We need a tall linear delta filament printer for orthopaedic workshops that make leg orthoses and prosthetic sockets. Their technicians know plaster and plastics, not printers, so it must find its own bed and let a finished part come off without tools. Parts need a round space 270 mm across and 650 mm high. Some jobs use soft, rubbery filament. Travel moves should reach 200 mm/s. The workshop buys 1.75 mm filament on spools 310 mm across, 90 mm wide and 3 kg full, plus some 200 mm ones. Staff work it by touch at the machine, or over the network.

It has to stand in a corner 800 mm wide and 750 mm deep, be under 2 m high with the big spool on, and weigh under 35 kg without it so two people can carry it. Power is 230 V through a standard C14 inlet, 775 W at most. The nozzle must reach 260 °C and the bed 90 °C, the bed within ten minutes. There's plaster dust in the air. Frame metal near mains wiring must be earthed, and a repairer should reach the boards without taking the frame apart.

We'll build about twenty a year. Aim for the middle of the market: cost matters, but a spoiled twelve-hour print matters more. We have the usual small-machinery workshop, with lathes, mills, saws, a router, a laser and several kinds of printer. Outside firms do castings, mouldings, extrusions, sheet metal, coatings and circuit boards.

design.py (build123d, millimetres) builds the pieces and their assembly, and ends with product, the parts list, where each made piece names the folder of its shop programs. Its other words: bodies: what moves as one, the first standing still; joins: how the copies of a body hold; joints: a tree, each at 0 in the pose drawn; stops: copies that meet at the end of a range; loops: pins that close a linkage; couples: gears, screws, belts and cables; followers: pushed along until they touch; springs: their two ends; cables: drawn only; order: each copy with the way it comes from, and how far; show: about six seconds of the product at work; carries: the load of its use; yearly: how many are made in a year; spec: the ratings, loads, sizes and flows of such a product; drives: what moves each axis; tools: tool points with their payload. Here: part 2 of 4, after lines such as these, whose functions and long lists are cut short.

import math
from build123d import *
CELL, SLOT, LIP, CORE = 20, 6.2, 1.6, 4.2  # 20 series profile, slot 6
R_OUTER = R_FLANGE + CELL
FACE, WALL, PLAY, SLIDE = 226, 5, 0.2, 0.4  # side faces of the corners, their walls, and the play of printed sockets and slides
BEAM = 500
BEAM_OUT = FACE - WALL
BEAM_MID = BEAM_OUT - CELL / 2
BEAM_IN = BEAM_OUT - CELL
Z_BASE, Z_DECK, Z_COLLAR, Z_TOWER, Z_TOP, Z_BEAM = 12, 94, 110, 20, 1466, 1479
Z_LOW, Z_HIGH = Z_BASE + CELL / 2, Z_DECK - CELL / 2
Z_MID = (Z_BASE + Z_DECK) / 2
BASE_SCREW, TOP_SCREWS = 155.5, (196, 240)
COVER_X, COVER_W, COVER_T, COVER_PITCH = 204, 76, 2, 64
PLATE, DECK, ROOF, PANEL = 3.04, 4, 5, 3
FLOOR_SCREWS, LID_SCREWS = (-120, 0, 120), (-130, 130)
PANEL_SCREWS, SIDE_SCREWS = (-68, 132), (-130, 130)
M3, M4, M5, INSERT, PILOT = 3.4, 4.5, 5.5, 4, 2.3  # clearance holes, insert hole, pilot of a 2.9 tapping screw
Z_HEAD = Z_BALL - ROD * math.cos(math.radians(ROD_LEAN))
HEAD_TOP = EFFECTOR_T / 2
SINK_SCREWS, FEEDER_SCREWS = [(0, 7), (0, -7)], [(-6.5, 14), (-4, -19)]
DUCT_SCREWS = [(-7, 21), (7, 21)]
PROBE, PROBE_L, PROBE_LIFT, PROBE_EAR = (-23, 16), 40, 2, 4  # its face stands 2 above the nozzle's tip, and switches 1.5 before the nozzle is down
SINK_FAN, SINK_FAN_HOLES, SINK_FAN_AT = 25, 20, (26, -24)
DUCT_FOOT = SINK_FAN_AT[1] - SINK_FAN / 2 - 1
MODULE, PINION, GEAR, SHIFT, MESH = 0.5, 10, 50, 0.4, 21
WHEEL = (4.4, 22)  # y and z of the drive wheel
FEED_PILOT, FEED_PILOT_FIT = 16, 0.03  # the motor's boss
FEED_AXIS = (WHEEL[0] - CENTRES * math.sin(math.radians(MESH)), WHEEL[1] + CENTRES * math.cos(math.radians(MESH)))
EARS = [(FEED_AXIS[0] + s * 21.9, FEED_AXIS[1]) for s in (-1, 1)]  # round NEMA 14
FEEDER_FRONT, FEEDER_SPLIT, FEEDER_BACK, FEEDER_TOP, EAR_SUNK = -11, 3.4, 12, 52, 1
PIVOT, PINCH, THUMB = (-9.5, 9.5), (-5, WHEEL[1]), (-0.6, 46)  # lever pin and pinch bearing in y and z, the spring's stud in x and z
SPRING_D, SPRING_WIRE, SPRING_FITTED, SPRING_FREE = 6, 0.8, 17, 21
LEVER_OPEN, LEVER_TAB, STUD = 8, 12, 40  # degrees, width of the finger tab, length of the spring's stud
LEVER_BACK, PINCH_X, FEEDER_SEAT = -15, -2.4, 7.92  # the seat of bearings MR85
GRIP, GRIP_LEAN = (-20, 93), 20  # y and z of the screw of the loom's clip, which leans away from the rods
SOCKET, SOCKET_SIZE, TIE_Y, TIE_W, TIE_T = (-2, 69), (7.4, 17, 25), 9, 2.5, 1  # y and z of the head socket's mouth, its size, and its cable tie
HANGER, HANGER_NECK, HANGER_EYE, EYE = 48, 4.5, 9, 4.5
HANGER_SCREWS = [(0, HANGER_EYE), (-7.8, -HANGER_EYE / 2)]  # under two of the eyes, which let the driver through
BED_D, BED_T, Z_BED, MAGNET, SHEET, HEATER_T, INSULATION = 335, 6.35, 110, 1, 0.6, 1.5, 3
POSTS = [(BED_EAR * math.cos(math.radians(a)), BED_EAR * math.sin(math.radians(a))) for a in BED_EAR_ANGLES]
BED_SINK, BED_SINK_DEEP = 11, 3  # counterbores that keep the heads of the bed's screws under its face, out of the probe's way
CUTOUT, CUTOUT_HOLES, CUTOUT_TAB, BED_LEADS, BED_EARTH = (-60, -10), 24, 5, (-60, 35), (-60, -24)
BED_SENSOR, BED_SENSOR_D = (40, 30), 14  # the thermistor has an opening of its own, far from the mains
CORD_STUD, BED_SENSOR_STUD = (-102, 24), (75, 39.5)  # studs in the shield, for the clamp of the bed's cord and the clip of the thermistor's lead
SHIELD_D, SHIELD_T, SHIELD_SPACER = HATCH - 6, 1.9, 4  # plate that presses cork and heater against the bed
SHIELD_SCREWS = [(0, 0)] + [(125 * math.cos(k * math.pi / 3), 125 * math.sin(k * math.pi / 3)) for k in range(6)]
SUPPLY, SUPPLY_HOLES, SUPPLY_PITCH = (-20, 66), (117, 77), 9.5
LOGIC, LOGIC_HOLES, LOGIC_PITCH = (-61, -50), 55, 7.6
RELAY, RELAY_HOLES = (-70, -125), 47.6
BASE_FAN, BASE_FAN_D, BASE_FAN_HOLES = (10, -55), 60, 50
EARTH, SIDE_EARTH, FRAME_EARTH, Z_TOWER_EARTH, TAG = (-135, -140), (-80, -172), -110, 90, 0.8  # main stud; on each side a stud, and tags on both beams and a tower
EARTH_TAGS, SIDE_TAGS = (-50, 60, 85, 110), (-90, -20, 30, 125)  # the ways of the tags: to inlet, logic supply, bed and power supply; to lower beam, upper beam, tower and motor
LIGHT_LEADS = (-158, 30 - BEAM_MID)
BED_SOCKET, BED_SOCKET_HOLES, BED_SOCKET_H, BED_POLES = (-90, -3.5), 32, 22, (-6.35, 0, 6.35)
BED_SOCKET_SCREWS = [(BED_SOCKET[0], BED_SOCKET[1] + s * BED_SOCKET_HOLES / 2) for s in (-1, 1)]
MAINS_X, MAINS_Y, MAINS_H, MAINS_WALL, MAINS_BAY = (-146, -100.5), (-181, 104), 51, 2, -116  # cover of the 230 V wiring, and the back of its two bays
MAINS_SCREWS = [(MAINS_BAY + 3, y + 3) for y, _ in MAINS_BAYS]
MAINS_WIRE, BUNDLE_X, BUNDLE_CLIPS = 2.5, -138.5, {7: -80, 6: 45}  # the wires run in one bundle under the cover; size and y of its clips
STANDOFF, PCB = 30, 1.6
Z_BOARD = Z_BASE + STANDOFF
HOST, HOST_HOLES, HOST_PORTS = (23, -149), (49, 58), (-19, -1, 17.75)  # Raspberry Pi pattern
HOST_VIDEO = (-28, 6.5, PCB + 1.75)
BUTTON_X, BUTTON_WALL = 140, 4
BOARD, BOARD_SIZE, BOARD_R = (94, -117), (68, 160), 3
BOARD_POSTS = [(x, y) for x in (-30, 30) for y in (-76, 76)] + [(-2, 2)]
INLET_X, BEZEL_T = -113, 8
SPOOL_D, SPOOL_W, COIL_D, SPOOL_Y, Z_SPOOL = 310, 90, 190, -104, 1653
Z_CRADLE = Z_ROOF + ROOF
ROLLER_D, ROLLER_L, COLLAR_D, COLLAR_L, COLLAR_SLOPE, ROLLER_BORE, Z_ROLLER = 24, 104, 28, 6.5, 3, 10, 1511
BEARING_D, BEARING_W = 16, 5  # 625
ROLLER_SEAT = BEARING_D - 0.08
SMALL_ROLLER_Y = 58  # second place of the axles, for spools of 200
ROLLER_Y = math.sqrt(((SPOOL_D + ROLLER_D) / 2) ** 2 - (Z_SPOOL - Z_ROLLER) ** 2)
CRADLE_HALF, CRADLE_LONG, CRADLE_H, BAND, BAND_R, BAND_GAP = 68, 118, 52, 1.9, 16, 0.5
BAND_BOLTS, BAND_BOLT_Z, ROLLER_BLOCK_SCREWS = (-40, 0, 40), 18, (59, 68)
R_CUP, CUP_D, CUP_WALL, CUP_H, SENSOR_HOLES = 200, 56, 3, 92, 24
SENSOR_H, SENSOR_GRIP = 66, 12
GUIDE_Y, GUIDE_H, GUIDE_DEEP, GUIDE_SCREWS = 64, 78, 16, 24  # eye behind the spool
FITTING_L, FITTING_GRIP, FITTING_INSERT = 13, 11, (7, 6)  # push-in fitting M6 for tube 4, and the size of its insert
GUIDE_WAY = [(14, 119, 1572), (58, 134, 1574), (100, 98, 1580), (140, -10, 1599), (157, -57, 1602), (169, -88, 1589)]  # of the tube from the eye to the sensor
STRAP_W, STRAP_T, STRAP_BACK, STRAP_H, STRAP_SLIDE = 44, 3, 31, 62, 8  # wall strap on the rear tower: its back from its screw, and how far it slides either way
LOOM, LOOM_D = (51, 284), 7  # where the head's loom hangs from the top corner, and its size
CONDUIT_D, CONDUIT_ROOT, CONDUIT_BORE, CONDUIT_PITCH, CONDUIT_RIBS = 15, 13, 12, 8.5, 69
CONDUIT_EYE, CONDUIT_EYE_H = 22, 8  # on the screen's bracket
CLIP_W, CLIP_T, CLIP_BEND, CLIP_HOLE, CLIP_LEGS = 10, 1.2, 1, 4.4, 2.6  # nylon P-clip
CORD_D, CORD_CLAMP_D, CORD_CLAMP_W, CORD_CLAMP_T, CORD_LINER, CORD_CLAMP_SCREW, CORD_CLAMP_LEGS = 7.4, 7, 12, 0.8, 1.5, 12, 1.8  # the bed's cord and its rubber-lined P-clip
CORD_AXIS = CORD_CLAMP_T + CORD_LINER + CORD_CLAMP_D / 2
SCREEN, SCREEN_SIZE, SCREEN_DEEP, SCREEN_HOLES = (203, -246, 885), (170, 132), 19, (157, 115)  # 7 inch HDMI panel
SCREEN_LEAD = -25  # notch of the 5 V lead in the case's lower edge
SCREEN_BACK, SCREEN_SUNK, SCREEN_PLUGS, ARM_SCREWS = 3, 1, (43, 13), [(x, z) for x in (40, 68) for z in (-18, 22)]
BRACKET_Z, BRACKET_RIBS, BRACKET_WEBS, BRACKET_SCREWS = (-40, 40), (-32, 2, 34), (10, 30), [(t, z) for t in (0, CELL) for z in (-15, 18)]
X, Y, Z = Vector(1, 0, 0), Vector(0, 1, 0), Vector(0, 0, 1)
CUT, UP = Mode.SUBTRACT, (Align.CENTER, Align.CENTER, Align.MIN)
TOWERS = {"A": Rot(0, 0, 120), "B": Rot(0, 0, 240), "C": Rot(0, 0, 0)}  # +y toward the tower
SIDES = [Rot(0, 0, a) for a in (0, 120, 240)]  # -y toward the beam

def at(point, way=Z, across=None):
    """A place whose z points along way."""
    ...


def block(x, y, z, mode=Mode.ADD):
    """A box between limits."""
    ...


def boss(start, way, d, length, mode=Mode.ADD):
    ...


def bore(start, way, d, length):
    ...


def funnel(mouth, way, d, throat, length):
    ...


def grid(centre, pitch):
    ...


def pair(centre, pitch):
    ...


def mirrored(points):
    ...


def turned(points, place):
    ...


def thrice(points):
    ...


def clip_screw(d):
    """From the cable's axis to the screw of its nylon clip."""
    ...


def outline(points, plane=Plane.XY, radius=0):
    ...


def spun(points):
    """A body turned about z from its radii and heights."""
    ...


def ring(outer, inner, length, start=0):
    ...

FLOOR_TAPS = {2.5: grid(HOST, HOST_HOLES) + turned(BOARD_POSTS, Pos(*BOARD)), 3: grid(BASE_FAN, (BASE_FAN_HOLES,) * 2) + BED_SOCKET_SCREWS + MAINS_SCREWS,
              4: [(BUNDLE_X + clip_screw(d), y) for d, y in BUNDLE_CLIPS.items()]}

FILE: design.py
def make_sink_duct():
    (y, z), (screw_x, screw_y) = SINK_FAN_AT, FEEDER_SCREWS[0]
    with BuildPart() as duct:
        block((-14, 14), (2, y), (DUCT_FOOT, -HEAD_TOP - 7))
        extrude(outline([(-12, y), (PROBE[0] - 8, y), (PROBE[0] - 8, PROBE[1] - 4), (PROBE[0] - 4, PROBE[1] - 8), (PROBE[0] + 5, PROBE[1] - 8), (-14, 11), (-12, 11)], Plane.XY.offset(DUCT_FOOT)), PROBE_EAR)  # ear of the probe
        bore((*PROBE, DUCT_FOOT), Z, 8.4, PROBE_EAR)
        block((-11, 11), (17, y), (-HEAD_TOP - 7, -HEAD_TOP))
        bore((0, 0, 0), -Z, 23, 40)
        block((-14, 14), (2, 11), (-40, -31), CUT)  # clear of the heater block
        bore((0, y, z), -Y, 21, y)
        with BuildSketch(Plane.XY.offset(-HEAD_TOP - 7)):  # way of the feeder's screw, open toward the sink
            with Locations((screw_x, screw_y / 2)):
                SlotCenterToCenter(screw_y, 6.2, rotation=90)
        extrude(amount=-30, mode=CUT)
        for spot in DUCT_SCREWS:
            bore((*spot, -HEAD_TOP), -Z, INSERT, 6.5)
        for x, h in grid((0, z), (SINK_FAN_HOLES,) * 2):
            bore((x, y, h), -Y, 1.8, 8)
    return duct.part


def make_feeder_body():
    with BuildPart() as body:
        side = [(-23.5, HEAD_TOP), (18, HEAD_TOP), (18, 27), (25, 33), (25, 40), (13, FEEDER_TOP), (-8, FEEDER_TOP), (-14, 41), (-27, 41), (-27, 32), (-23.5, 28.5)]
        extrude(outline(side, Plane.YZ.offset(FEEDER_FRONT), 1.5), FEEDER_SPLIT - FEEDER_FRONT)
        slot = [(-14.5, HEAD_TOP), (-4.5, HEAD_TOP), (-4.5, 15), (0.8, 19.3), (0.8, 24.7), (-7.5, 32.5), (-7.5, 39), (-8, 41), (-8, FEEDER_TOP + 1), (-19.5, FEEDER_TOP + 1), (-19.5, 28), (-14.5, 11)]
        extrude(outline([(y, max(z, HEAD_TOP + 1.2)) for y, z in slot], Plane.YZ.offset(-4.8)), 10, mode=CUT)  # room of the lever
        bore((-5, *WHEEL), X, 9, 10)
        bore((-7.5, *WHEEL), X, FEEDER_SEAT, 2.5)
        bore((FEEDER_FRONT, *WHEEL), X, 6.6, 4)
        bore((0, 0, HEAD_TOP), Z, 2.2, FEEDER_TOP)
        funnel((0, 0, FEEDER_TOP), -Z, 3.8, 2.2, 3)
        funnel((0, 0, WHEEL[1] - 2), -Z, 3.4, 2.2, 5)
        bore((-8.2, *PIVOT), X, 3.1, 4)
        bore((THUMB[0], -8, THUMB[1]), Y, INSERT, 5.2)
        for ear in EARS:
            bore((FEEDER_FRONT, *ear), X, M3, 20)
            bore((FEEDER_FRONT, *ear), X, 6, EAR_SUNK)
        for spot in FEEDER_SCREWS:
            bore((*spot, HEAD_TOP), Z, INSERT, 6)
        for spot in HANGER_SCREWS:
            bore((*spot, FEEDER_TOP), -Z, 1.8, 11)
    return body.part


def make_feeder_plate():
    """The motor's boss and the gear's bearing both sit in it, which fixes the centres of the gears."""
    top, seat = SOCKET[1] + SOCKET_SIZE[2] / 2 + 5, turned([(6, 6), (-16, 6), (-16, -6)], Pos(*GRIP) * Rot(0, 0, GRIP_LEAN))
    with BuildPart() as plate:
        side = [(-14, HEAD_TOP + 1), (14, HEAD_TOP + 1), (25, 32), (25, 40), (16, 50), (16, top), (GRIP[0] + 10, top), *seat, (-15, 62), (-15, 48), (-27, 40), (-27, 32)]
        extrude(outline(side, Plane.YZ.offset(FEEDER_BACK - 4), 2), 4)
        for spot in [*EARS, PIVOT]:
            boss((FEEDER_SPLIT, *spot), X, 7.5, 5)
        for ear in EARS:
            bore((FEEDER_SPLIT, *ear), X, M3, 10)
        bore((FEEDER_SPLIT, *PIVOT), X, 3.1, 4.6)
        bore((FEEDER_BACK - 4, *FEED_AXIS), X, FEED_PILOT + FEED_PILOT_FIT, 4)
        bore((FEEDER_BACK - 4, *GRIP), X, M4, 4)
        bore((FEEDER_BACK - 4, *WHEEL), X, FEEDER_SEAT, 2.5)
        bore((FEEDER_BACK - 4, *WHEEL), X, 6.6, 4)
        for s in (-1, 1):  # slots of the socket's tie
            edge = SOCKET[1] + s * SOCKET_SIZE[2] / 2
            block((FEEDER_BACK - 4, FEEDER_BACK), (TIE_Y - 1.75, TIE_Y + 1.75), (edge, edge + 2 * s), CUT)
    return plate.part


def make_feeder_lever():
    with BuildPart() as lever:
        tab = [(-12, 58), (-21, 73), (-25, 71), (-18, 58)]
        side = [(-13.5, 6.4), (-6.2, 6.4), (-6.2, 15), (-1.8, 19.5), (-1.8, 24.5), (-8.5, 31.5), (-8.5, 41), (-8, 43), (-8, 51), *tab, (LEVER_BACK, 53), (LEVER_BACK, 22), (-13.5, 12)]
        extrude(outline(side, Plane.YZ.offset(-4.5)), 7.6)
        extrude(outline(tab, Plane.YZ.offset(3.1 - LEVER_TAB)), LEVER_TAB)
        fillet([e for e in lever.edges().filter_by(Axis.X) if e.center().Z > 70], 1.5)
        bore((PINCH_X - 0.4, *PINCH), X, 11, 4.8)
        for x in (PINCH_X - 0.4, PINCH_X + 4.1):
            boss((x, *PINCH), X, 4.8, 0.3)  # shoulders of the inner ring
        bore((-4.5, *PINCH), X, 3.1, 7.6)
        bore((-4.5, *PIVOT), X, 3.3, 7.6)
        block((THUMB[0] - 1.8, THUMB[0] + 1.8), (LEVER_BACK, -8), (THUMB[1] - 2, THUMB[1] + 3), CUT)
    return lever.part


def make_feeder_spring():
    return ring(SPRING_D, SPRING_D - 2 * SPRING_WIRE, SPRING_FITTED)


def gear(teeth, shift, start, width):
    """An involute gear with a tooth on +x."""
    pitch, angle = MODULE * teeth / 2, math.radians(20)
    base, root, tip = pitch * math.cos(angle), pitch + MODULE * (shift - 1.25), pitch + MODULE * (shift + 0.95)

    def half(r):
        a = math.acos(min(base / r, 1))
        return (math.pi / 2 + 2 * shift * math.tan(angle) - 0.05) / teeth + math.tan(angle) - angle - math.tan(a) + a
    radii = [root + (tip - root) * k / 3 for k in range(4)]
    tooth = [(r, -half(r)) for r in radii] + [(r, half(r)) for r in radii[::-1]]
    points = [(r * math.cos(a + 2 * math.pi * k / teeth), r * math.sin(a + 2 * math.pi * k / teeth)) for k in range(teeth) for r, a in tooth]
    extrude(outline(points, Plane.XY.offset(start)), width)


def make_feeder_gear():
    with BuildPart() as shaft:  # shaft, drive wheel and gear, sold as one
        add(spun([(0, -7.5), (2.5, -7.5), (2.5, -5), (3, -5), (3, -3), (4, -3), (4, -1), (3.55, 0), (4, 1), (4, 4), (3, 4), (3, 7.9), (2.5, 7.9), (2.5, 10.5), (0, 10.5)]))
        gear(GEAR, -SHIFT, 4, 3.4)
    return shaft.part


def make_feeder_motor():
    with BuildPart() as motor:
        add(spun([(1.6, 1.5), (FEED_PILOT / 2 - 0.3, 1.5), (FEED_PILOT / 2, 1.2), (FEED_PILOT / 2, 0), (18, 0), (18, -15.5), (16.5, -17), (0, -17), (0, -6), (1.6, -6)]))
        with BuildSketch():
            SlotCenterToCenter(EARS[1][0] - EARS[0][0], 8)
            Circle(1.6, mode=CUT)
            with Locations(*pair((0, 0), EARS[1][0] - EARS[0][0])):
                Circle(1.5, mode=CUT)
        extrude(amount=-3)
        boss((0, 0, -17), -Z, 14, 0.4)
    return motor.part


def make_feeder_pinion():
    with BuildPart() as pinion:
        boss((0, 0, -5.9), Z, 3, 9)
        gear(PINION, SHIFT, 3, 5.2)
    return pinion.part


def make_strap_hanger():
    with BuildPart() as hanger:
        add(spun([(0, 0), (HANGER_NECK, 0), (HANGER_NECK, HANGER - 13), (HANGER_EYE + EYE, HANGER - 4), (HANGER_EYE + EYE, HANGER), (0, HANGER)]))
        extrude(outline([(FEEDER_FRONT, -7.5), (FEEDER_SPLIT, -7.5), (FEEDER_SPLIT, 12.5), (FEEDER_FRONT, 12.5)], radius=2), 3)
        bore((0, 0, 0), Z, 2.6, HANGER)
        funnel((0, 0, HANGER), -Z, 7, 2.6, 5)
        for spot in thrice([(0, HANGER_EYE)]):
            bore((*spot, HANGER), -Z, EYE, 13)
        for spot in HANGER_SCREWS:
            bore((*spot, 0), Z, 2.5, 3)
    return hanger.part


def make_probe():
    """Senses the steel print sheet; origin in its face."""
    return spun([(0, 0), (3.3, 0), (3.3, 4), (4, 4), (4, PROBE_L), (2.2, PROBE_L), (2.2, PROBE_L + 3), (0, PROBE_L + 3)])


def make_head_socket():
    """Micro-Fit 3.0, two rows of eight; lies on x = 0, its mouth at y = 0."""
    w, deep, high = SOCKET_SIZE
    with BuildPart() as socket:
        block((0, w), (0, deep), (-high / 2, high / 2))
        block((0.7, w - 0.7), (0, 7), (0.7 - high / 2, high / 2 - 0.7), CUT)
        extrude(outline([(w, 0.5), (w + 0.7, 3), (w, 3)]), 1.5, both=True)  # catch of the latch
    return socket.part


def make_head_plug():
    w, _, high = SOCKET_SIZE
    with BuildPart() as housing:
        block((0.1, w - 0.1), (-7, 0), (-high / 2, high / 2))
        block((0.8, w - 0.8), (0, 6.8), (0.8 - high / 2, high / 2 - 0.8))
        latch = [(w - 0.1, -7), (w + 2, -7), (w + 2, 5), (w + 0.9, 5), (w + 0.1, 3.1), (w + 0.9, 3.1), (w + 0.9, -5.5), (w - 0.1, -5.5)]
        extrude(outline(latch), 2, both=True)
    return housing.part


def make_socket_tie():
    """Closed round the socket and the feeder's plate."""
    w, _, high = SOCKET_SIZE
    with BuildPart() as tie:
        block((-4 - TIE_T, w + TIE_T), (-TIE_W / 2, TIE_W / 2), (-high / 2 - TIE_T, high / 2 + TIE_T))
        fillet(tie.edges().filter_by(Axis.Y), TIE_T)
        block((-4, w), (-TIE_W, TIE_W), (-high / 2, high / 2), CUT)
        block((w, w + 3.6), (-2.35, 2.35), (high / 2 - 7, high / 2 - 2))
    return tie.part


# ---- Roof

def make_cradle_band():
    """Half of the cradle's wall; origin under the spool's middle."""
    with BuildPart() as band:
        with BuildSketch():
            RectangleRounded(2 * CRADLE_HALF, 2 * CRADLE_LONG, BAND_R + BAND)
            RectangleRounded(2 * (CRADLE_HALF - BAND), 2 * (CRADLE_LONG - BAND), BAND_R, mode=CUT)
        extrude(amount=CRADLE_H)
        block((-CRADLE_HALF, CRADLE_HALF), (-BAND_GAP, CRADLE_LONG), (0, CRADLE_H), CUT)
        for x in BAND_BOLTS:
            bore((x, -CRADLE_LONG, BAND_BOLT_Z), Y, M5, BAND)
    return band.part


def make_roller_block():
    wide, back, axle = CRADLE_HALF - BAND - 0.5, BAND - CRADLE_LONG, Z_ROLLER - Z_CRADLE
    with BuildPart() as yoke:
        block((-wide, wide), (back, 8 - SMALL_ROLLER_Y), (0, 28))
        fillet(yoke.edges().filter_by(Axis.Z).group_by(Axis.Y)[0], BAND_R + 1)
        block((-ROLLER_L / 2 - 1, ROLLER_L / 2 + 1), (back + 8, 0), (0, 28), CUT)
        for y in (ROLLER_Y, SMALL_ROLLER_Y):
            for s in (-1, 1):
                boss((s * (ROLLER_L / 2 + SLIDE), -y, axle), s * X, 8.4, 1)
            bore((-wide, -y, axle), X, 5.1, 2 * wide)
        for s in (-1, 1):
            bore((s * ROLLER_BLOCK_SCREWS[0], -ROLLER_BLOCK_SCREWS[1], 0), Z, INSERT, 7)
        for x in BAND_BOLTS:
            bore((x, back, BAND_BOLT_Z), Y, M5, 8)
    return yoke.part


def make_spool_roller():
    end, seat, collar = ROLLER_L / 2, ROLLER_L / 2 - BEARING_W, ROLLER_L / 2 - COLLAR_L
    half = [(ROLLER_BORE / 2, seat), (ROLLER_SEAT / 2, seat), (ROLLER_SEAT / 2, end), (COLLAR_D / 2, end), (COLLAR_D / 2, collar + COLLAR_SLOPE), (ROLLER_D / 2, collar)]
    return spun(half + [(r, -z) for r, z in half[::-1]])


def make_spool():
    half = SPOOL_W / 2
    with BuildPart() as spool:
        wall = [(74, half), (SPOOL_D / 2, half), (SPOOL_D / 2, half - 4), (77, half - 4)]
        add(spun(wall + [(r, -z) for r, z in wall[::-1]]))
        add(ring(57, 52, SPOOL_W, -half))
        with PolarLocations(51.5, 3):
            Box(48, 3, SPOOL_W)
        add(ring(150, 54, 2.5, -1.25))
        for s in (-1, 1):
            with Locations((0, 0, s * half)):
                with PolarLocations(118, 56):
                    Box(36, 3, 4, mode=CUT)
        with Locations((0, 0, 0), Rot(0, 0, 160)):
            with PolarLocations(148, 2, -38, 28):
                Cylinder(2, SPOOL_W, mode=CUT)  # holes for the filament's end
    return spool.part


def make_filament():
    return ring(COIL_D, 154, SPOOL_W - 8, 4 - SPOOL_W / 2)


def make_sensor_cup():
    return ring(CUP_D, CUP_D - 2 * CUP_WALL, CUP_H)


def make_filament_sensor():
    with BuildPart() as sensor:
        block((-17, 17), (-11, 11), (0, 52))
        fillet(sensor.edges().filter_by(Axis.Z), 4)
        boss((0, -12, 34), Y, 30, 24)
        boss((0, 0, SENSOR_H), -Z, 10, 14)  # push-in fitting for tube 4
        bore((0, 0, SENSOR_H), -Z, 3.9, SENSOR_GRIP)
        bore((0, 0, 0), Z, 2.4, SENSOR_H)
        for spot in pair((0, 0), SENSOR_HOLES):
            bore((*spot, 0), Z, 3, 7)
    return sensor.part


def make_filament_guide():
    """Takes the filament off the spool in the spool's own plane; origin on the roof, under the eye."""
    with BuildPart() as guide:
        foot = GUIDE_SCREWS / 2 + 6
        extrude(outline(mirrored([(foot, 0), (foot, 10), (9, 22), (9, GUIDE_H + 4), (4, GUIDE_H + 9)]), Plane.XZ), GUIDE_DEEP / 2, both=True)
        funnel((0, -GUIDE_DEEP / 2, GUIDE_H), Y, 13, 4.4, GUIDE_DEEP - FITTING_INSERT[1])
        bore((0, GUIDE_DEEP / 2, GUIDE_H), -Y, *FITTING_INSERT)
        for spot in pair((0, 0), GUIDE_SCREWS):
            bore((*spot, 0), Z, INSERT, 7)
    return guide.part


def make_tube_fitting():
    with BuildPart() as fitting:
        hexagon(10, 0, FITTING_L - 3)
        boss((0, 0, 0), Z, 8, FITTING_L)
        boss((0, 0, 0), -Z, 6, 5)
        bore((0, 0, FITTING_L), -Z, 3.9, FITTING_GRIP)
        bore((0, 0, -5), Z, 2.4, FITTING_L)
        funnel((0, 0, -5), Z, 4.6, 2.4, 2)
    return fitting.part


def guide_line():
    """The middle of the guide tube, from the eye to the sensor."""
    eye, sensor = Vector(0, GUIDE_Y + GUIDE_DEEP / 2 + FITTING_L, Z_CRADLE + GUIDE_H), (TOWERS["B"] * Pos(0, R_CUP, Z_CRADLE + SENSOR_H)).position
    with BuildLine() as path:
        Line(eye - FITTING_GRIP * Y, eye + 2 * Y)
        Spline(eye + 2 * Y, *GUIDE_WAY, sensor + 2 * Z, tangents=(Y, -Z), tangent_scalars=(1, 1))
        Line(sensor + 2 * Z, sensor - SENSOR_GRIP * Z)
    return path.wire()


def make_guide_tube():
    line = guide_line()
    with BuildPart() as tube:
        with BuildSketch(Plane(line @ 0, z_dir=line % 0)):
            Circle(2)
            Circle(1.25, mode=CUT)
        sweep(path=line)
    return tube.part


def make_loom_conduit():
    """Corrugated, and slit along its length so that the loom is laid in; drawn closed"""
    root, crest = CONDUIT_ROOT / 2, CONDUIT_D / 2
    ribs = [(r, (k + share) * CONDUIT_PITCH) for k in range(CONDUIT_RIBS) for r, share in ((root, 0.15), (crest, 0.25), (crest, 0.75), (root, 0.85))]
    length = CONDUIT_RIBS * CONDUIT_PITCH
    return spun([(CONDUIT_BORE / 2, 0), (root, 0), *ribs, (root, length), (CONDUIT_BORE / 2, length)])


def make_cable_hood():
    """Stands on the right tower's end; origin over the flange's middle."""
    with BuildPart() as hood:
        extrude(outline([(-40, 0), (7, 0), (7, 62), (-40, 72)], Plane.YZ), 12, both=True)
        chamfer(hood.edges().filter_by(Axis.Z), 1)
        block((-9, 9), (-10, 7), (12, 72), CUT)
        bore((0, 0, 0), Z, M5, 12)
        bore((0, -40, 58), Y, 7, 32)
        block((-12, -5), (-34, -26), (0, 58), CUT)  # the cable rises here
        extrude(outline([(-12, 54.5), (0, 54.5), (0, 61.5), (-12, 67)], Plane.XZ.offset(26)), 14, mode=CUT)  # open to the side, so that it is laid in with its plug on
    return hood.part


def make_wall_strap():
    """Lies on the rear tower's corner and stands against the wall; origin under its screw, +y toward the wall."""
    wide, front = STRAP_W / 2, STRAP_BACK - STRAP_T
    with BuildPart() as strap:
        block((-wide, wide), (-18, STRAP_BACK), (0, STRAP_T))
        block((-wide, wide), (front, STRAP_BACK), (0, STRAP_H))
        for y, z, r in ((front, STRAP_T, 2), (STRAP_BACK, 0, 2 + STRAP_T)):  # the fold
            fillet([e for e in strap.edges().filter_by(Axis.X) if math.dist((e.center().Y, e.center().Z), (y, z)) < 0.1], r)
        with BuildSketch():
            SlotOverall(M5 + 2 * STRAP_SLIDE, M5, rotation=90)
        extrude(amount=STRAP_T, mode=CUT)
        for x, _ in pair((0, 0), 24):
            bore((x, STRAP_BACK, 50), -Y, M5, STRAP_T)  # wall screws, above the tensioner's cap
    return strap.part


# ---- Screen: x as the printer's, y up, z toward the viewer, origin in the middle of the front

def make_screen_case():
    w, h = SCREEN_SIZE
    with BuildPart() as case:
        with BuildSketch():
            RectangleRounded(w, h, 2)
        extrude(amount=-SCREEN_DEEP)
        block((2.2 - w / 2, w / 2 - 2.2), (2.5 - h / 2, h / 2 - 2.5), (-SCREEN_DEEP, -2), CUT)
        block((-78, 78), (-42, 50), (-2, 0), CUT)
        for spot in grid((0, 0), SCREEN_HOLES):
            boss((*spot, -2), -Z, 7, 6)
            bore((*spot, -1.2), -Z, PILOT, 7)
        block((w / 2 - 3, w / 2), (4, 55), (-SCREEN_DEEP, -7), CUT)
        block((SCREEN_LEAD - 1.7, SCREEN_LEAD + 1.7), (-h / 2, 2.5 - h / 2), (-SCREEN_DEEP, 3.4 - SCREEN_DEEP), CUT)
    return case.part


def make_screen_back():
    with BuildPart() as back:
        with BuildSketch(Plane.XY.offset(-SCREEN_DEEP)):
            RectangleRounded(*SCREEN_SIZE, 2)
        extrude(amount=-SCREEN_BACK)
        for spot in grid((0, 0), SCREEN_HOLES):
            boss((*spot, -SCREEN_DEEP), Z, 7, SCREEN_DEEP - 8 - PCB)
            bore((*spot, -SCREEN_DEEP - SCREEN_BACK), Z, M3, SCREEN_DEEP)
            bore((*spot, -SCREEN_DEEP - SCREEN_BACK), Z, 6, SCREEN_SUNK)
        for x in {x for x, _ in ARM_SCREWS}:
            block((x - 2, x + 2), (-62, 62), (-SCREEN_DEEP, 6 - SCREEN_DEEP))  # ribs that take a finger's push to the bracket
        for spot in ARM_SCREWS:
            boss((*spot, -SCREEN_DEEP), Z, 8, 6)
            bore((*spot, -SCREEN_DEEP - SCREEN_BACK), Z, PILOT, 9)
        for k in range(8):
            block((-60 + 10 * k, -57 + 10 * k), (-25, 25), (-SCREEN_DEEP - SCREEN_BACK, -SCREEN_DEEP), CUT)
    return back.part


def make_screen():
    with BuildPart() as screen:
        block((-82.4, 82.4), (-47, 53), (-8, -2.2))
    return screen.part


def make_screen_board():
    with BuildPart() as board:
        block((-82.4, 82.4), (-62, 62), (-8 - PCB, -8))
        for y, half in zip(SCREEN_PLUGS, (7.5, 4)):
            block((74, 82.4), (y - half, y + half), (-15, -8 - PCB))
            block((75, 82.4), (y - half + 0.5, y + half - 0.5), (-12.3 - half // 3, -12.3 + half // 3), CUT)
        for spot in grid((0, 0), SCREEN_HOLES):
            bore((*spot, -8), -Z, 3.2, PCB)
    return board.part


def make_screen_bracket():
    """Origin on the printer's axis, level with the screen's middle."""
    back = SCREEN[1] + SCREEN_DEEP + SCREEN_BACK
    start, edge = SCREEN[0] + ARM_SCREWS[0][0] - 8, SCREEN[0] + SCREEN_SIZE[0] / 2 + 1

    def bend(y, r):
        return ((r + y / 2) / math.cos(math.radians(30)), y)

    def section(first, face, out, z):
        """The angle from x = first, its outer faces at y = face and at radius out."""
        tip = turned([(-5.5, out), (-9, out - 2), (-9, R_OUTER + 1.7), (-8, R_OUTER)], TOWERS["B"])
        return outline([(first, face), bend(face, out), *tip, bend(back + 6, R_OUTER), (first, back + 6)], Plane.XY.offset(z))
    with BuildPart() as bracket:
        extrude(section(start, back, R_OUTER + WALL, BRACKET_Z[0]), BRACKET_Z[1] - BRACKET_Z[0])
        for z in BRACKET_RIBS:
            loft([section(edge, back, R_OUTER + WALL, z - 7), *(section(edge, back - 4, R_OUTER + 11, z + h) for h in (-1, 3))], ruled=True)
        for x, z in ARM_SCREWS:
            bore((SCREEN[0] + x, back, z), Y, M3, 6)
        span = (BRACKET_RIBS[0], BRACKET_RIBS[-1])
        block((edge + 6, edge + 9), (back - 3.5, back), span)
        with Locations(TOWERS["B"]):
            for t in BRACKET_WEBS:
                block((t - 1.5, t + 1.5), (R_OUTER + WALL, R_OUTER + 10.5), span)
            for t, z in BRACKET_SCREWS:
                bore((t, R_OUTER, z), Y, M5, WALL)
        (x, y), level = turned([LOOM], TOWERS["B"])[0], BRACKET_Z[1] - CONDUIT_EYE_H  # eye that steadies the conduit's lower end
        extrude(outline([(start, back + 6), (start + 16, back + 6), (x + 8, y), (x - 2, y - 6)], Plane.XY.offset(level)), CONDUIT_EYE_H)
        boss((x, y, level), Z, CONDUIT_EYE, CONDUIT_EYE_H)
        bore((x, y, level), Z, CONDUIT_D + SLIDE, CONDUIT_EYE_H)
    return bracket.part


# ---- Electrics

def make_controller():
    with BuildPart() as board:
        with BuildSketch():
            RectangleRounded(*BOARD_SIZE, BOARD_R)
            with Locations(*BOARD_POSTS):
                Circle(1.35, mode=CUT)
        extrude(amount=PCB)
    return board.part


def make_host():
    with BuildPart() as host:
        block((-28, 28), (-52.5, 32.5), (0, PCB))
        for spot in grid((0, 0), HOST_HOLES):
            bore((*spot, 0), Z, 2.7, PCB)
        block((-9, 6), (-3, 12), (PCB, 9))
        block((22, 27), (-25, 25), (PCB, 10))
        x, y, z = HOST_VIDEO
        block((x, x + 7), (y - 3.6, y + 3.6), (PCB, 2 * z - PCB))  # micro HDMI
        block((x, x + 6), (y - 3, y + 3), (z - 1.2, z + 1.2), CUT)
    return host.part


def make_host_sockets():
    with BuildPart() as sockets:
        block((HOST_PORTS[0], HOST_PORTS[2]), (-40, -37), (PCB, PCB + 1))
        for x, half, high in zip(HOST_PORTS, (7.2, 7.2, 8), (16, 16, 13.5)):
            block((x - half, x + half), (-55, -37), (PCB, PCB + high))
            block((x - 6, x + 6), (-55, -46), (PCB + 2, PCB + (7 if half < 8 else 10)), CUT)
    return sockets.part


def plug(nose, body):
    """A moulded plug; its nose points to -z."""
    with BuildPart() as moulding:
        Box(*nose, align=(Align.CENTER, Align.CENTER, Align.MAX))
        with BuildSketch():
            RectangleRounded(body[0], body[1], min(body[:2]) / 4)
        extrude(amount=body[2])
        with Locations((0, 0, body[2])):
            Cone(min(body[:2]) * 0.45, min(body[:2]) * 0.32, body[2] / 3, align=UP)
    return moulding.part

def supply(size, step, ways, pitch, holes):
    """An enclosed power supply, terminals at +x."""
    x, y, z = size[0] / 2, size[1] / 2, size[2]
    with BuildPart() as case:
        block((-x, x - step), (-y, y), (0, z))
        block((-x, x), (-y, y), (0, 8))
        block((x - step, x - 1), (-ways * pitch / 2, ways * pitch / 2), (8, 18))
        for k in range(ways + 1):
            block((x - step, x - 1), ((k - ways / 2) * pitch - 0.5, (k - ways / 2) * pitch + 0.5), (8, 23))
        block((x - step, x - 1), (-ways * pitch / 2, ways * pitch / 2), (23, 24))  # terminal cover
        with Locations((-step / 2, 0, z)):
            with GridLocations(8, 1, int((size[0] - step) / 8) - 2, 1):
                Box(3, size[1] - 16, 2, mode=CUT)
        for spot in holes:
            bore((*spot, 0), Z, 3, 2.5)  # a screw may enter 2
    return case.part


def make_relay():
    with BuildPart() as relay:
        block((-30, 30), (-22.5, 22.5), (0, 23))
        for x, _ in pair((0, 0), RELAY_HOLES):
            bore((x, 0, 0), Z, M4, 3)
            block((x * 0.78, x * 1.3), (-5, 5), (3, 23), CUT)
        for x, y in grid((0, 0), (44, 25.4)):  # covered terminals: a hole for the driver, and one for the wire
            bore((x, y, 23), -Z, 4, 3)
            bore((x, y, 16), X if x > 0 else -X, 4, 8)
    return relay.part


def make_thermal_cutout():
    with BuildPart() as cutout:
        Cylinder(8, 11, align=UP)
        with BuildSketch():
            SlotOverall(32, 8)
            with Locations(*pair((0, 0), CUTOUT_HOLES)):
                Circle(M3 / 2, mode=CUT)
        extrude(amount=1)
        for s in (-1, 1):
            block((-3.15, 3.15), (s * CUTOUT_TAB - 0.4, s * CUTOUT_TAB + 0.4), (11, 20))  # tabs 6.3 x 0.8
    return cutout.part


def make_tab_boot():
    """A flag receptacle in its insulating boot; covers a tab 6.3 x 0.8 from its root, at z = 0, and takes the wire at -x."""
    with BuildPart() as boot:
        block((-4.75, 4.75), (-2.25, 2.25), (0, 14))
        boss((0, 0, 11), -X, 5.4, 11)
        block((-3.15, 3.15), (-0.4, 0.4), (0, 9), CUT)
        bore((-11, 0, 11), X, MAINS_WIRE + 0.3, 6)
    return boot.part


def make_bed_thermistor():
    with BuildPart() as stud:
        hexagon(5, 0, 7)
        boss((0, 0, 0), -Z, 3, 5)
    return stud.part


def make_grommet():
    return spun([(2.5, -1), (4.8, -1), (4.8, 0), (4, 0), (4, PLATE), (4.8, PLATE), (4.8, PLATE + 1), (2.5, PLATE + 1)])


def make_mains_inlet():
    with BuildPart() as inlet:
        extrude(outline(mirrored([(25.5, -15.5), (25.5, 15.5), (9, 15.5), (4, 24.5)]) + [(-9, -15.5), (-4, -24.5), (4, -24.5), (9, -15.5)]), 3)
        block((-23.7, 23.7), (-13.7, 13.7), (-24, 0))
        block((-22, -5), (-12.2, 12.2), (-14, 3), CUT)
        block((7.5, 20.5), (-10, 10), (0, 3), CUT)
        block((-3, 3.5), (-11, 11), (3, 3.6))  # fuse drawer
        for s in (-1, 1):
            with Locations((0, s * 20, 3)):
                CounterSinkHole(M3 / 2, 3.36, 3, 90)
            for x in (-14, 10, 18):
                block((x - 0.4, x + 0.4), (s * 3, s * 7.8), (-32, -24))
    return inlet.part


def make_mains_rocker():
    with BuildPart() as rocker:
        extrude(outline([(-9.8, 0), (9.8, 0), (9.8, 7.5), (0, 5), (-9.8, 4.2)], Plane.YZ.offset(7.7)), 12.6)
    return rocker.part


def make_inlet_boot():
    """Grips the inlet's body and covers its tabs; the three wires leave through its neck."""
    with BuildPart() as boot:
        block((-25, 25), (-15, 15), (-46, -12))
        boss((0, 0, -46), -Z, 12, 8)
        block((-23.65, 23.65), (-13.65, 13.65), (-44.6, -12), CUT)
        bore((0, 0, -44), -Z, 9, 10)
    return boot.part


def make_bed_socket():
    with BuildPart() as socket:
        block((-11.5, 11.5), (-5, 5), (0, BED_SOCKET_H))
        block((-20, 20), (-5, 5), (0, 3))
        for spot in pair((0, 0), BED_SOCKET_HOLES):
            bore((*spot, 0), Z, M3, 3)
        block((-10, 10), (-3.5, 3.5), (BED_SOCKET_H - 9, BED_SOCKET_H), CUT)
    return socket.part


def make_power_button():
    """Origin in the panel's face."""
    back = -BUTTON_WALL
    return spun([(0, back - 10), (4.75, back - 10), (4.75, back), (3.5, back), (3.5, 3), (3, 3), (3, 6), (2.2, 7), (0, 7)])


def earth_tag(screw):
    with BuildPart() as tag:
        with BuildSketch():
            Circle(screw)
            with Locations((7, 0)):
                Rectangle(10, 4)
            Circle(screw / 2 + 0.15, mode=CUT)
        extrude(amount=TAG)
    return tag.part


def strip(length, pitch):
    """A light strip along x."""
    with BuildPart() as tape:
        Box(length, 10, 0.6, align=UP)
        with GridLocations(pitch, 1, int(length / pitch), 1):
            Box(5, 5, 2, align=UP)
    return tape.part


def clip_band(d, screw, width, thick, bend, legs, hole):
    """The band of a P-clip, of inner diameter d. Lies on z = 0; the cable runs along y above x = 0."""
    r, b, end = d / 2 + thick / 2, bend + thick / 2, screw + width / 2
    low, high = r + thick / 2, legs - thick / 2
    fall = math.degrees(math.asin((low - high - b) / (r + b)))
    knee = (r + b) * math.cos(math.radians(fall))
    with BuildPart() as band:
        with BuildLine(Plane.XZ) as path:
            Line((end, thick / 2), (0, thick / 2))
            CenterArc((0, low), r, -90, -270 - fall)
            CenterArc((knee, high + b), b, 180 - fall, 90 + fall)
            Line((knee, high), (end, high))
        with BuildSketch(Plane(origin=(end, 0, thick / 2), x_dir=(0, 1, 0), z_dir=(-1, 0, 0))):
            Rectangle(width, thick)
        sweep(path=path.line)
        with Locations((screw, 0)):
            Cylinder(hole / 2, 10, mode=CUT)
        fillet(band.edges().filter_by(Axis.Z).group_by(Axis.X)[-1], 0.4 * width)
    return band.part


def p_clip(d):
    return clip_band(d, clip_screw(d), CLIP_W, CLIP_T, CLIP_BEND, CLIP_LEGS, CLIP_HOLE)


def make_cord_clamp():
    return clip_band(CORD_CLAMP_D + 2 * CORD_LINER, CORD_CLAMP_SCREW, CORD_CLAMP_W, CORD_CLAMP_T, 1.5, CORD_CLAMP_LEGS, 5.3)


def make_cord_clamp_liner():
    with BuildPart() as liner:
        with BuildSketch(Plane.YZ) as section:
            with Locations((0, CORD_CLAMP_T + CORD_LINER / 2)):
                Rectangle(CORD_CLAMP_W + 2.4, CORD_LINER)
        extrude(amount=4)
        revolve(section.sketch, Axis((0, 0, CORD_AXIS), Y), 278)
    return liner.part


def make_foot():
    return spun([(M5 / 2, 0), (16, 0), (14, -Z_BASE), (5.5, -Z_BASE), (5.5, -4.5), (M5 / 2, -4.5)])


# ---- Standard parts

CAP_HEADS = {2: (3.8, 1.5), 2.5: (4.5, 2), 3: (5.5, 2.5), 4: (7, 3), 5: (8.5, 4)}  # head and key
BUTTON_HEADS = {3: (5.7, 1.65, 2), 4: (7.6, 2.2, 2.5), 5: (9.5, 2.75, 3)}


def hexagon(across, start, length, mode=Mode.ADD):
    with BuildSketch(Plane.XY.offset(start)) as flats:
        RegularPolygon(across / 2, 6, major_radius=False)
    extrude(flats.sketch, length, mode=mode)


def cap_screw(d, length):
    head, key = CAP_HEADS[d]
    with BuildPart() as screw:
        add(spun([(0, -length), (d / 2, -length), (d / 2, 0), (head / 2, 0), (head / 2, d), (0, d)]))
        hexagon(key, d, -0.55 * d, CUT)
    return screw.part


def button_screw(d, length):
    head, high, key = BUTTON_HEADS[d]
    with BuildPart() as screw:
        add(spun([(0, -length), (d / 2, -length), (d / 2, 0), (head / 2, 0), (head / 2, 0.15 * high), (0.4 * head, 0.6 * high), (0.22 * head, high), (0, high)]))
        hexagon(key, high, -0.6 * high, CUT)
    return screw.part


def make_inlet_screw():
    with BuildPart() as screw:
        add(spun([(0, -8), (1.5, -8), (1.5, -1.86), (3.36, 0), (0, 0)]))
        hexagon(2, 0, -1.1, CUT)
    return screw.part


def tapping_screw(d, length):
    return spun([(0, -length), (0.2, -length), (d / 2, 0.8 * d - length), (d / 2, 0), (0.95 * d, 0), (0.95 * d, 0.48 * d), (0.63 * d, 0.83 * d), (0, 0.83 * d)])


def nut(d, across, high):
    with BuildPart() as body:
        hexagon(across, 0, high)
        bore((0, 0, 0), Z, d, high)
    return body.part


def slot_nut(d):
    """A sprung ball presses on the slot's floor, and keeps the nut where it is pushed."""
    with BuildPart() as body:
        extrude(outline(mirrored([(2.9, 1.3), (2.9, 0), (5, 0), (5, -2.1), (4, -3.1)]), Plane.YZ.offset(-8)), 12)
        Cylinder(d / 2, 8, mode=CUT)
        with Locations((-5.5, 0, -3)):
            Sphere(1.5)
    return body.part


def dowel(d, length):
    return spun([(0, 0), (d / 2, 0), (d / 2, length), (0, length)])


def make_standoff():
    with BuildPart() as post:
        hexagon(5, 0, STANDOFF)
        boss((0, 0, 0), -Z, 2.5, 5)
        bore((0, 0, STANDOFF), -Z, 2.5, 7)
    return post.part


def make_thumb_nut():
    return spun([(1.5, 0), (3, 0), (3, 3.9), (6, 3.9), (6, 6.9), (1.5, 6.9)])


# ---- Where each copy stands, what it moves with, and the order of assembly

PLACES, BODY, WAY, SLOT_NUTS, JOINS = {}, {}, {}, {}, []


def place(piece, *spots, body="frame"):
    """Stands copies of a piece at these places, and gives their names."""
    names = []
    for spot in spots:
        PLACES.setdefault(piece, []).append(spot)
        names.append(f"{piece}-{len(PLACES[piece])}")
        WAY[names[-1]] = way(spot, Z)
        BODY.setdefault(body, []).append(names[-1])
    return names


def point(frame, *xyz):
    return [round(v, 4) for v in (frame * Pos(*xyz)).position]


def way(frame, direction):
    return [round(v, 6) for v in (frame * Pos(direction)).position - frame.position]


def put(names, source=(0, 0, 1), travel=120, **how):
    return [{"put": names, "from": list(source), "travel": travel, **how}]


def drive(names, travel=35):
    """Steps that bring each of these in along its own axis."""
    ways = sorted({tuple(WAY[n]) for n in names})
    return [step for w in ways for step in put([n for n in names if tuple(WAY[n]) == w], w, travel)]


def group(name, steps):
    return [{"group": name, "steps": steps}]


def bolt(screw, d, spot, wall, bar, nut=None):
    """A screw through a wall into a nut in the slot of a profile; the spot's x runs along the slot."""
    SLOT_NUTS.setdefault(bar, []).extend(place(nut or f"Slot nut M{d}", spot * Pos(0, 0, -wall - LIP)))
    return place(screw, spot)


def inserts(owner, *spots, body="frame", size=3):
    names = place(f"Insert M{size}", *spots, body=body)
    JOINS.extend([n, owner, "press"] for n in names)  # knurled, and melted in
    return drive(names, 10)


def earthed(spot, bar, turn):
    """A tag on a profile, turned from the slot's way. Plate and nut grip the lips between them, and the nut's teeth bite through the anodising."""
    face = spot * Pos(0, 0, PLATE)
    steps = drive(place("Earth plate", spot), 15) + drive(place("Toothed washer", face), 15) + drive(place("Earth tag", face * Pos(0, 0, TAG) * Rot(0, 0, turn)), 15)
    return steps + drive(bolt("Cap screw M4x10", 4, face * Pos(0, 0, 2 * TAG), PLATE + 2 * TAG, bar, "Earthing slot nut"), 15)


def loaded(bar, length):
    """A profile with its slot nuts, slid in from the end."""
    return group(bar + " with nuts", [{"put": [bar]}] + put(SLOT_NUTS[bar], WAY[bar], length))


def each(lists):
    return [item for items in lists for item in items]


# Base and top triangles
low, high, top = ([place("Beam", side * at((-BEAM / 2, -BEAM_MID, z), X, Y))[0] for side in SIDES] for z in (Z_LOW, Z_HIGH, Z_BEAM))
floor = place("Floor plate", Pos(0, 0, Z_BASE - PLATE))
floor_screws, beam_screws, cover_screws, top_screws, deck_screws, roof_screws, covers, bonds, panel_steps = [], [], [], [], [], [], [], [], []
for k, side in enumerate(SIDES):
    floor_screws += each(bolt("Button screw M3x8", 3, side * at((x, -BEAM_MID, Z_BASE - PLATE), -Z, X), PLATE, low[k]) for x in FLOOR_SCREWS)
    deck_screws += each(bolt("Button screw M3x8", 3, side * at((x, -BEAM_MID, Z_DECK + DECK), Z, X), DECK, high[k]) for x in LID_SCREWS)
    roof_screws += each(bolt("Button screw M3x10", 3, side * at((x, -BEAM_MID, Z_CRADLE), Z, X), ROOF, top[k]) for x in LID_SCREWS)
    levels = ((Z_LOW, low[k]), (Z_HIGH, high[k]))
    for s in (-1, 1):
        covers += place("Corner cover", side * at((s * COVER_X, -FACE, Z_MID), -Y, X))
        top_screws += each(bolt("Button screw M5x10", 5, side * at((s * x, -FACE, Z_BEAM), -Y, X), WALL, top[k]) for x in TOP_SCREWS)
        for z, bar in levels:
            beam_screws += bolt("Button screw M5x10", 5, side * at((s * BASE_SCREW, -FACE, z), -Y, X), WALL, bar)
            cover_screws += each(bolt("Button screw M3x12", 3, side * at((s * x, -FACE - COVER_T, z), -Y, X), WALL + COVER_T, bar) for x, _ in pair((COVER_X, 0), COVER_PITCH))
    bonds += each(earthed(side * at((FRAME_EARTH, -BEAM_IN, z), Y, X), bar, 0) for z, bar in levels)
    if k:  # the side panels come off from outside
        panel_steps += drive(place("Side panel", side * at((0, -BEAM_OUT, Z_MID), -Y, X)))
        panel_steps += drive(each(bolt("Button screw M3x8", 3, side * at((x, -BEAM_OUT - PANEL, z), -Y, X), PANEL, bar) for x in SIDE_SCREWS for z, bar in levels))
button_at = at((BUTTON_X, -BEAM_OUT, Z_MID), -Y, X)
front_steps = group("front", [{"put": place("Front panel", at((0, -BEAM_IN, Z_MID), -Y, X))}] + put(place("Power button", button_at), Y, 30) + drive(place("Button nut", button_at), 10))
front_steps += [{"put": ["@front"], "path": [[0, 36, 0], [0, 0, 120]]}]
front_steps += drive(each(bolt("Button screw M3x8", 3, at((x, PANEL - BEAM_IN, z), Y, X), PANEL, bar) for x in PANEL_SCREWS for z, bar in ((Z_LOW, low[0]), (Z_HIGH, high[0]))), 15)

# Mains inlet, supplies, relay, fan and boards
inlet_at = at((INLET_X, -BEAM_OUT - BEZEL_T, Z_MID), -Y, X)
inlet = place("Mains inlet", inlet_at) + place("Mains rocker", inlet_at)
bezel = place("Inlet bezel", inlet_at * Pos(0, 0, -BEZEL_T))
electrics = drive(bezel) + inserts(bezel[0], *(inlet_at * Pos(0, s * 20) for s in (-1, 1)))
electrics += drive(each(bolt("Button screw M3x8", 3, at((INLET_X - 16, -BEAM_OUT - 3, z), -Y, X), 3, bar) for z, bar in ((Z_LOW, low[0]), (Z_HIGH, high[0]))))
electrics += drive(inlet, 50) + drive(place("Inlet screw", *(inlet_at * Pos(0, s * 20, 3) for s in (-1, 1))))
boot = place("Inlet boot", inlet_at)
JOINS.append([boot[0], inlet[0], "press"])
electrics += put(boot, Y, 30)
# Earth studs. Each is made fast by a nut of its own, which on the main one also holds the inlet's tag; the other tags lie over it.
below = [at((*p, Z_BASE - PLATE - TAG), -Z) for p in (EARTH, *thrice([SIDE_EARTH]))]
studs = [Pos(*EARTH, Z_BASE), *(side * Pos(*SIDE_EARTH, Z_BASE) for side in SIDES)]
stud_nuts = [studs[0] * Pos(0, 0, 2 * TAG), *(s * Pos(0, 0, TAG) for s in studs[1:])]
inlet_tag = studs[0] * Pos(0, 0, TAG) * Rot(0, 0, EARTH_TAGS[0])
stud_tags = [[n * Pos(0, 0, 3.2 + k * TAG) * Rot(0, 0, turn) for k, turn in enumerate(turns)] for n, turns in zip(stud_nuts, [EARTH_TAGS[1:]] + 3 * [SIDE_TAGS])]
electrics += drive(place("Toothed washer", *(b * Pos(0, 0, -TAG) for b in below))) + drive(place("Cap screw M4x20", *below))
electrics += put(place("Toothed washer", *studs)) + put(place("Earth tag", inlet_tag)) + put(place("Nut M4", *stud_nuts))
electrics += each(put(place("Earth tag", *(tags[k] for tags in stud_tags if k < len(tags)))) for k in range(len(SIDE_TAGS)))
electrics += put(place("Lock nut M4", *(n * Pos(0, 0, 3.2 + len(tags) * TAG) for n, tags in zip(stud_nuts, stud_tags))))
bed_socket_at = Pos(*BED_SOCKET, Z_BASE) * Rot(0, 0, 90)
electrics += put(place("Power supply", Pos(*SUPPLY, Z_BASE) * Rot(0, 0, 180)) + place("Logic supply", Pos(*LOGIC, Z_BASE) * Rot(0, 0, 180)) + place("Bed relay", Pos(*RELAY, Z_BASE))
                 + place("Base fan", Pos(*BASE_FAN, Z_BASE)) + place("Bed socket", bed_socket_at))
electrics += drive(place("Cap screw M3x5", *(at((*p, Z_BASE - PLATE), -Z) for p in grid(SUPPLY, SUPPLY_HOLES) + pair(LOGIC, LOGIC_HOLES))))
electrics += drive(place("Cap screw M4x12", *(Pos(*p, Z_BASE + 3) for p in pair(RELAY, RELAY_HOLES))) + place("Cap screw M3x20", *(Pos(*p, Z_BASE + 15) for p in grid(BASE_FAN, (BASE_FAN_HOLES,) * 2)))
                   + place("Cap screw M3x6", *(Pos(*p, Z_BASE + 3) for p in BED_SOCKET_SCREWS)))
electrics += drive(place("Lock nut M4", *(at((*p, Z_BASE - PLATE), -Z) for p in pair(RELAY, RELAY_HOLES))), 10)
electrics += put(each(place(f"Cable clip {d}", Pos(BUNDLE_X, y, Z_BASE)) for d, y in BUNDLE_CLIPS.items())) + drive(place("Button screw M4x8", *(Pos(*p, Z_BASE + CLIP_LEGS) for p in FLOOR_TAPS[4])))
electrics += put(place("Mains cover", Pos(0, 0, Z_BASE))) + drive(place("Cap screw M3x55", *(Pos(*p, Z_BASE + MAINS_H) for p in MAINS_SCREWS)), 60)
electrics += drive(place("Standoff", *(Pos(*p, Z_BASE) for p in FLOOR_TAPS[2.5])))
host = place("Host computer", Pos(*HOST, Z_BOARD)) + place("Host sockets", Pos(*HOST, Z_BOARD))
JOINS.append([*host, "solder"])
electrics += [{"put": host, "path": [[0, 12, 0], [0, 0, 100]]}]
electrics += put(place("Controller", Pos(*BOARD, Z_BOARD))) + drive(place("Cap screw M2.5x6", *(Pos(*p, Z_BOARD + PCB) for p in FLOOR_TAPS[2.5])))
posts = place("Bed post", *(Pos(*p, Z_BASE) for p in POSTS))
electrics += put(posts) + drive(place("Button screw M5x10", *(at((*p, Z_BASE - PLATE), -Z) for p in POSTS)))
floor_lights = place("Floor light", *(side * at((0, 26 - BEAM_MID, Z_BASE - PLATE), -Z, X) for side in SIDES))
JOINS += [[n, floor[0], "glue"] for n in floor_lights]
electrics += drive(floor_lights) + put(place("Grommet", *(side * Pos(*LIGHT_LEADS, Z_BASE - PLATE) for side in SIDES)), -Z, 10)

# Deck and bed
under = Z_BED - BED_T
bed, heater, sheet = place("Bed plate", Pos(0, 0, under)), place("Bed heater", Pos(0, 0, under - HEATER_T)), place("Print sheet", Pos(0, 0, Z_BED + MAGNET))
magnet, insulation = place("Magnet sheet", Pos(0, 0, Z_BED)), place("Bed insulation", Pos(0, 0, under - HEATER_T - INSULATION))
JOINS += [[heater[0], bed[0], "glue"], [insulation[0], heater[0], "glue"], [magnet[0], bed[0], "glue"], [sheet[0], magnet[0], "magnet"]]
deck_steps = put(place("Deck", Pos(0, 0, Z_DECK))) + drive(deck_screws)
bed_earth, cutout_at, shield_z = at((*BED_EARTH, under), -Z, -X), at((*CUTOUT, under), -Z, X), under - SHIELD_SPACER - SHIELD_T
cutout, shield = place("Thermal cut-out", cutout_at), place("Heater shield", Pos(0, 0, shield_z))
bed_steps = [{"put": bed}] + put(heater, -Z) + put(insulation, -Z) + drive(cutout + place("Toothed washer", bed_earth) + place("Bed thermistor", at((*BED_SENSOR, under), -Z, X)))
bed_steps += drive(place("Earth tag", bed_earth * Pos(0, 0, TAG))) + drive(place("Cap screw M3x6", *(at((*p, under - 1), -Z) for p in pair(CUTOUT, CUTOUT_HOLES))) + place("Cap screw M4x6", bed_earth * Pos(0, 0, 2 * TAG)))
shield_studs = place("Cord stud", at((*CORD_STUD, shield_z + SHIELD_T), -Z)) + place("Sensor stud", at((*BED_SENSOR_STUD, shield_z + SHIELD_T), -Z))
# On its spacers the shield squeezes the cork by 0.5.
bed_steps += drive(place("Shield spacer", *(at((*p, under), -Z) for p in SHIELD_SCREWS))) + group("shield", [{"put": shield}] + put(shield_studs, Z, 20)) + put(["@shield"], -Z)
bed_steps += drive(place("Button screw M3x10", *(at((*p, shield_z), -Z) for p in SHIELD_SCREWS)))
boots_at = [cutout_at * Rot(0, 0, turn) * Pos(0, -CUTOUT_TAB, 11) for turn in (0, 180)]
boots = place("Tab boot", *boots_at)
JOINS += [[n, shield[0], "press"] for n in shield_studs] + [[n, cutout[0], "press"] for n in boots]
cord_at, sensor_clip_at = at((*CORD_STUD, shield_z), -Z, Y) * Pos(-CORD_CLAMP_SCREW, 0), at((*BED_SENSOR_STUD, shield_z), -Z, Y) * Pos(-clip_screw(3), 0)
bed_steps += drive(boots) + drive(place("Cord clamp", cord_at) + place("Cord clamp liner", cord_at)) + drive(place("Cable clip 3", sensor_clip_at))
bed_steps += drive(place("Lock nut M5", at((*CORD_STUD, shield_z - CORD_CLAMP_LEGS), -Z)) + place("Lock nut M4", at((*BED_SENSOR_STUD, shield_z - CLIP_LEGS), -Z)))
bed_steps = group("bed", bed_steps) + [{"put": ["@bed"], "path": [[0, 0, 60], [0, -450, 0]]}] + drive(place("Button screw M5x10", *(Pos(*p, Z_BED - BED_SINK_DEEP) for p in POSTS))) + put(magnet) + put(sheet)

# Towers, their drives, and the rods
head = Pos(0, 0, Z_HEAD)
corner_steps, tower_parts, tower_screws, top_corners, stem_screws, drive_steps, rod_steps, ball_screws = [], {}, [], [], [], [], [], []
joints, loops, couples, stops, followers, drives, springs, spring_steps, motor_tags = [], [], [], [], [], [], [], [], []
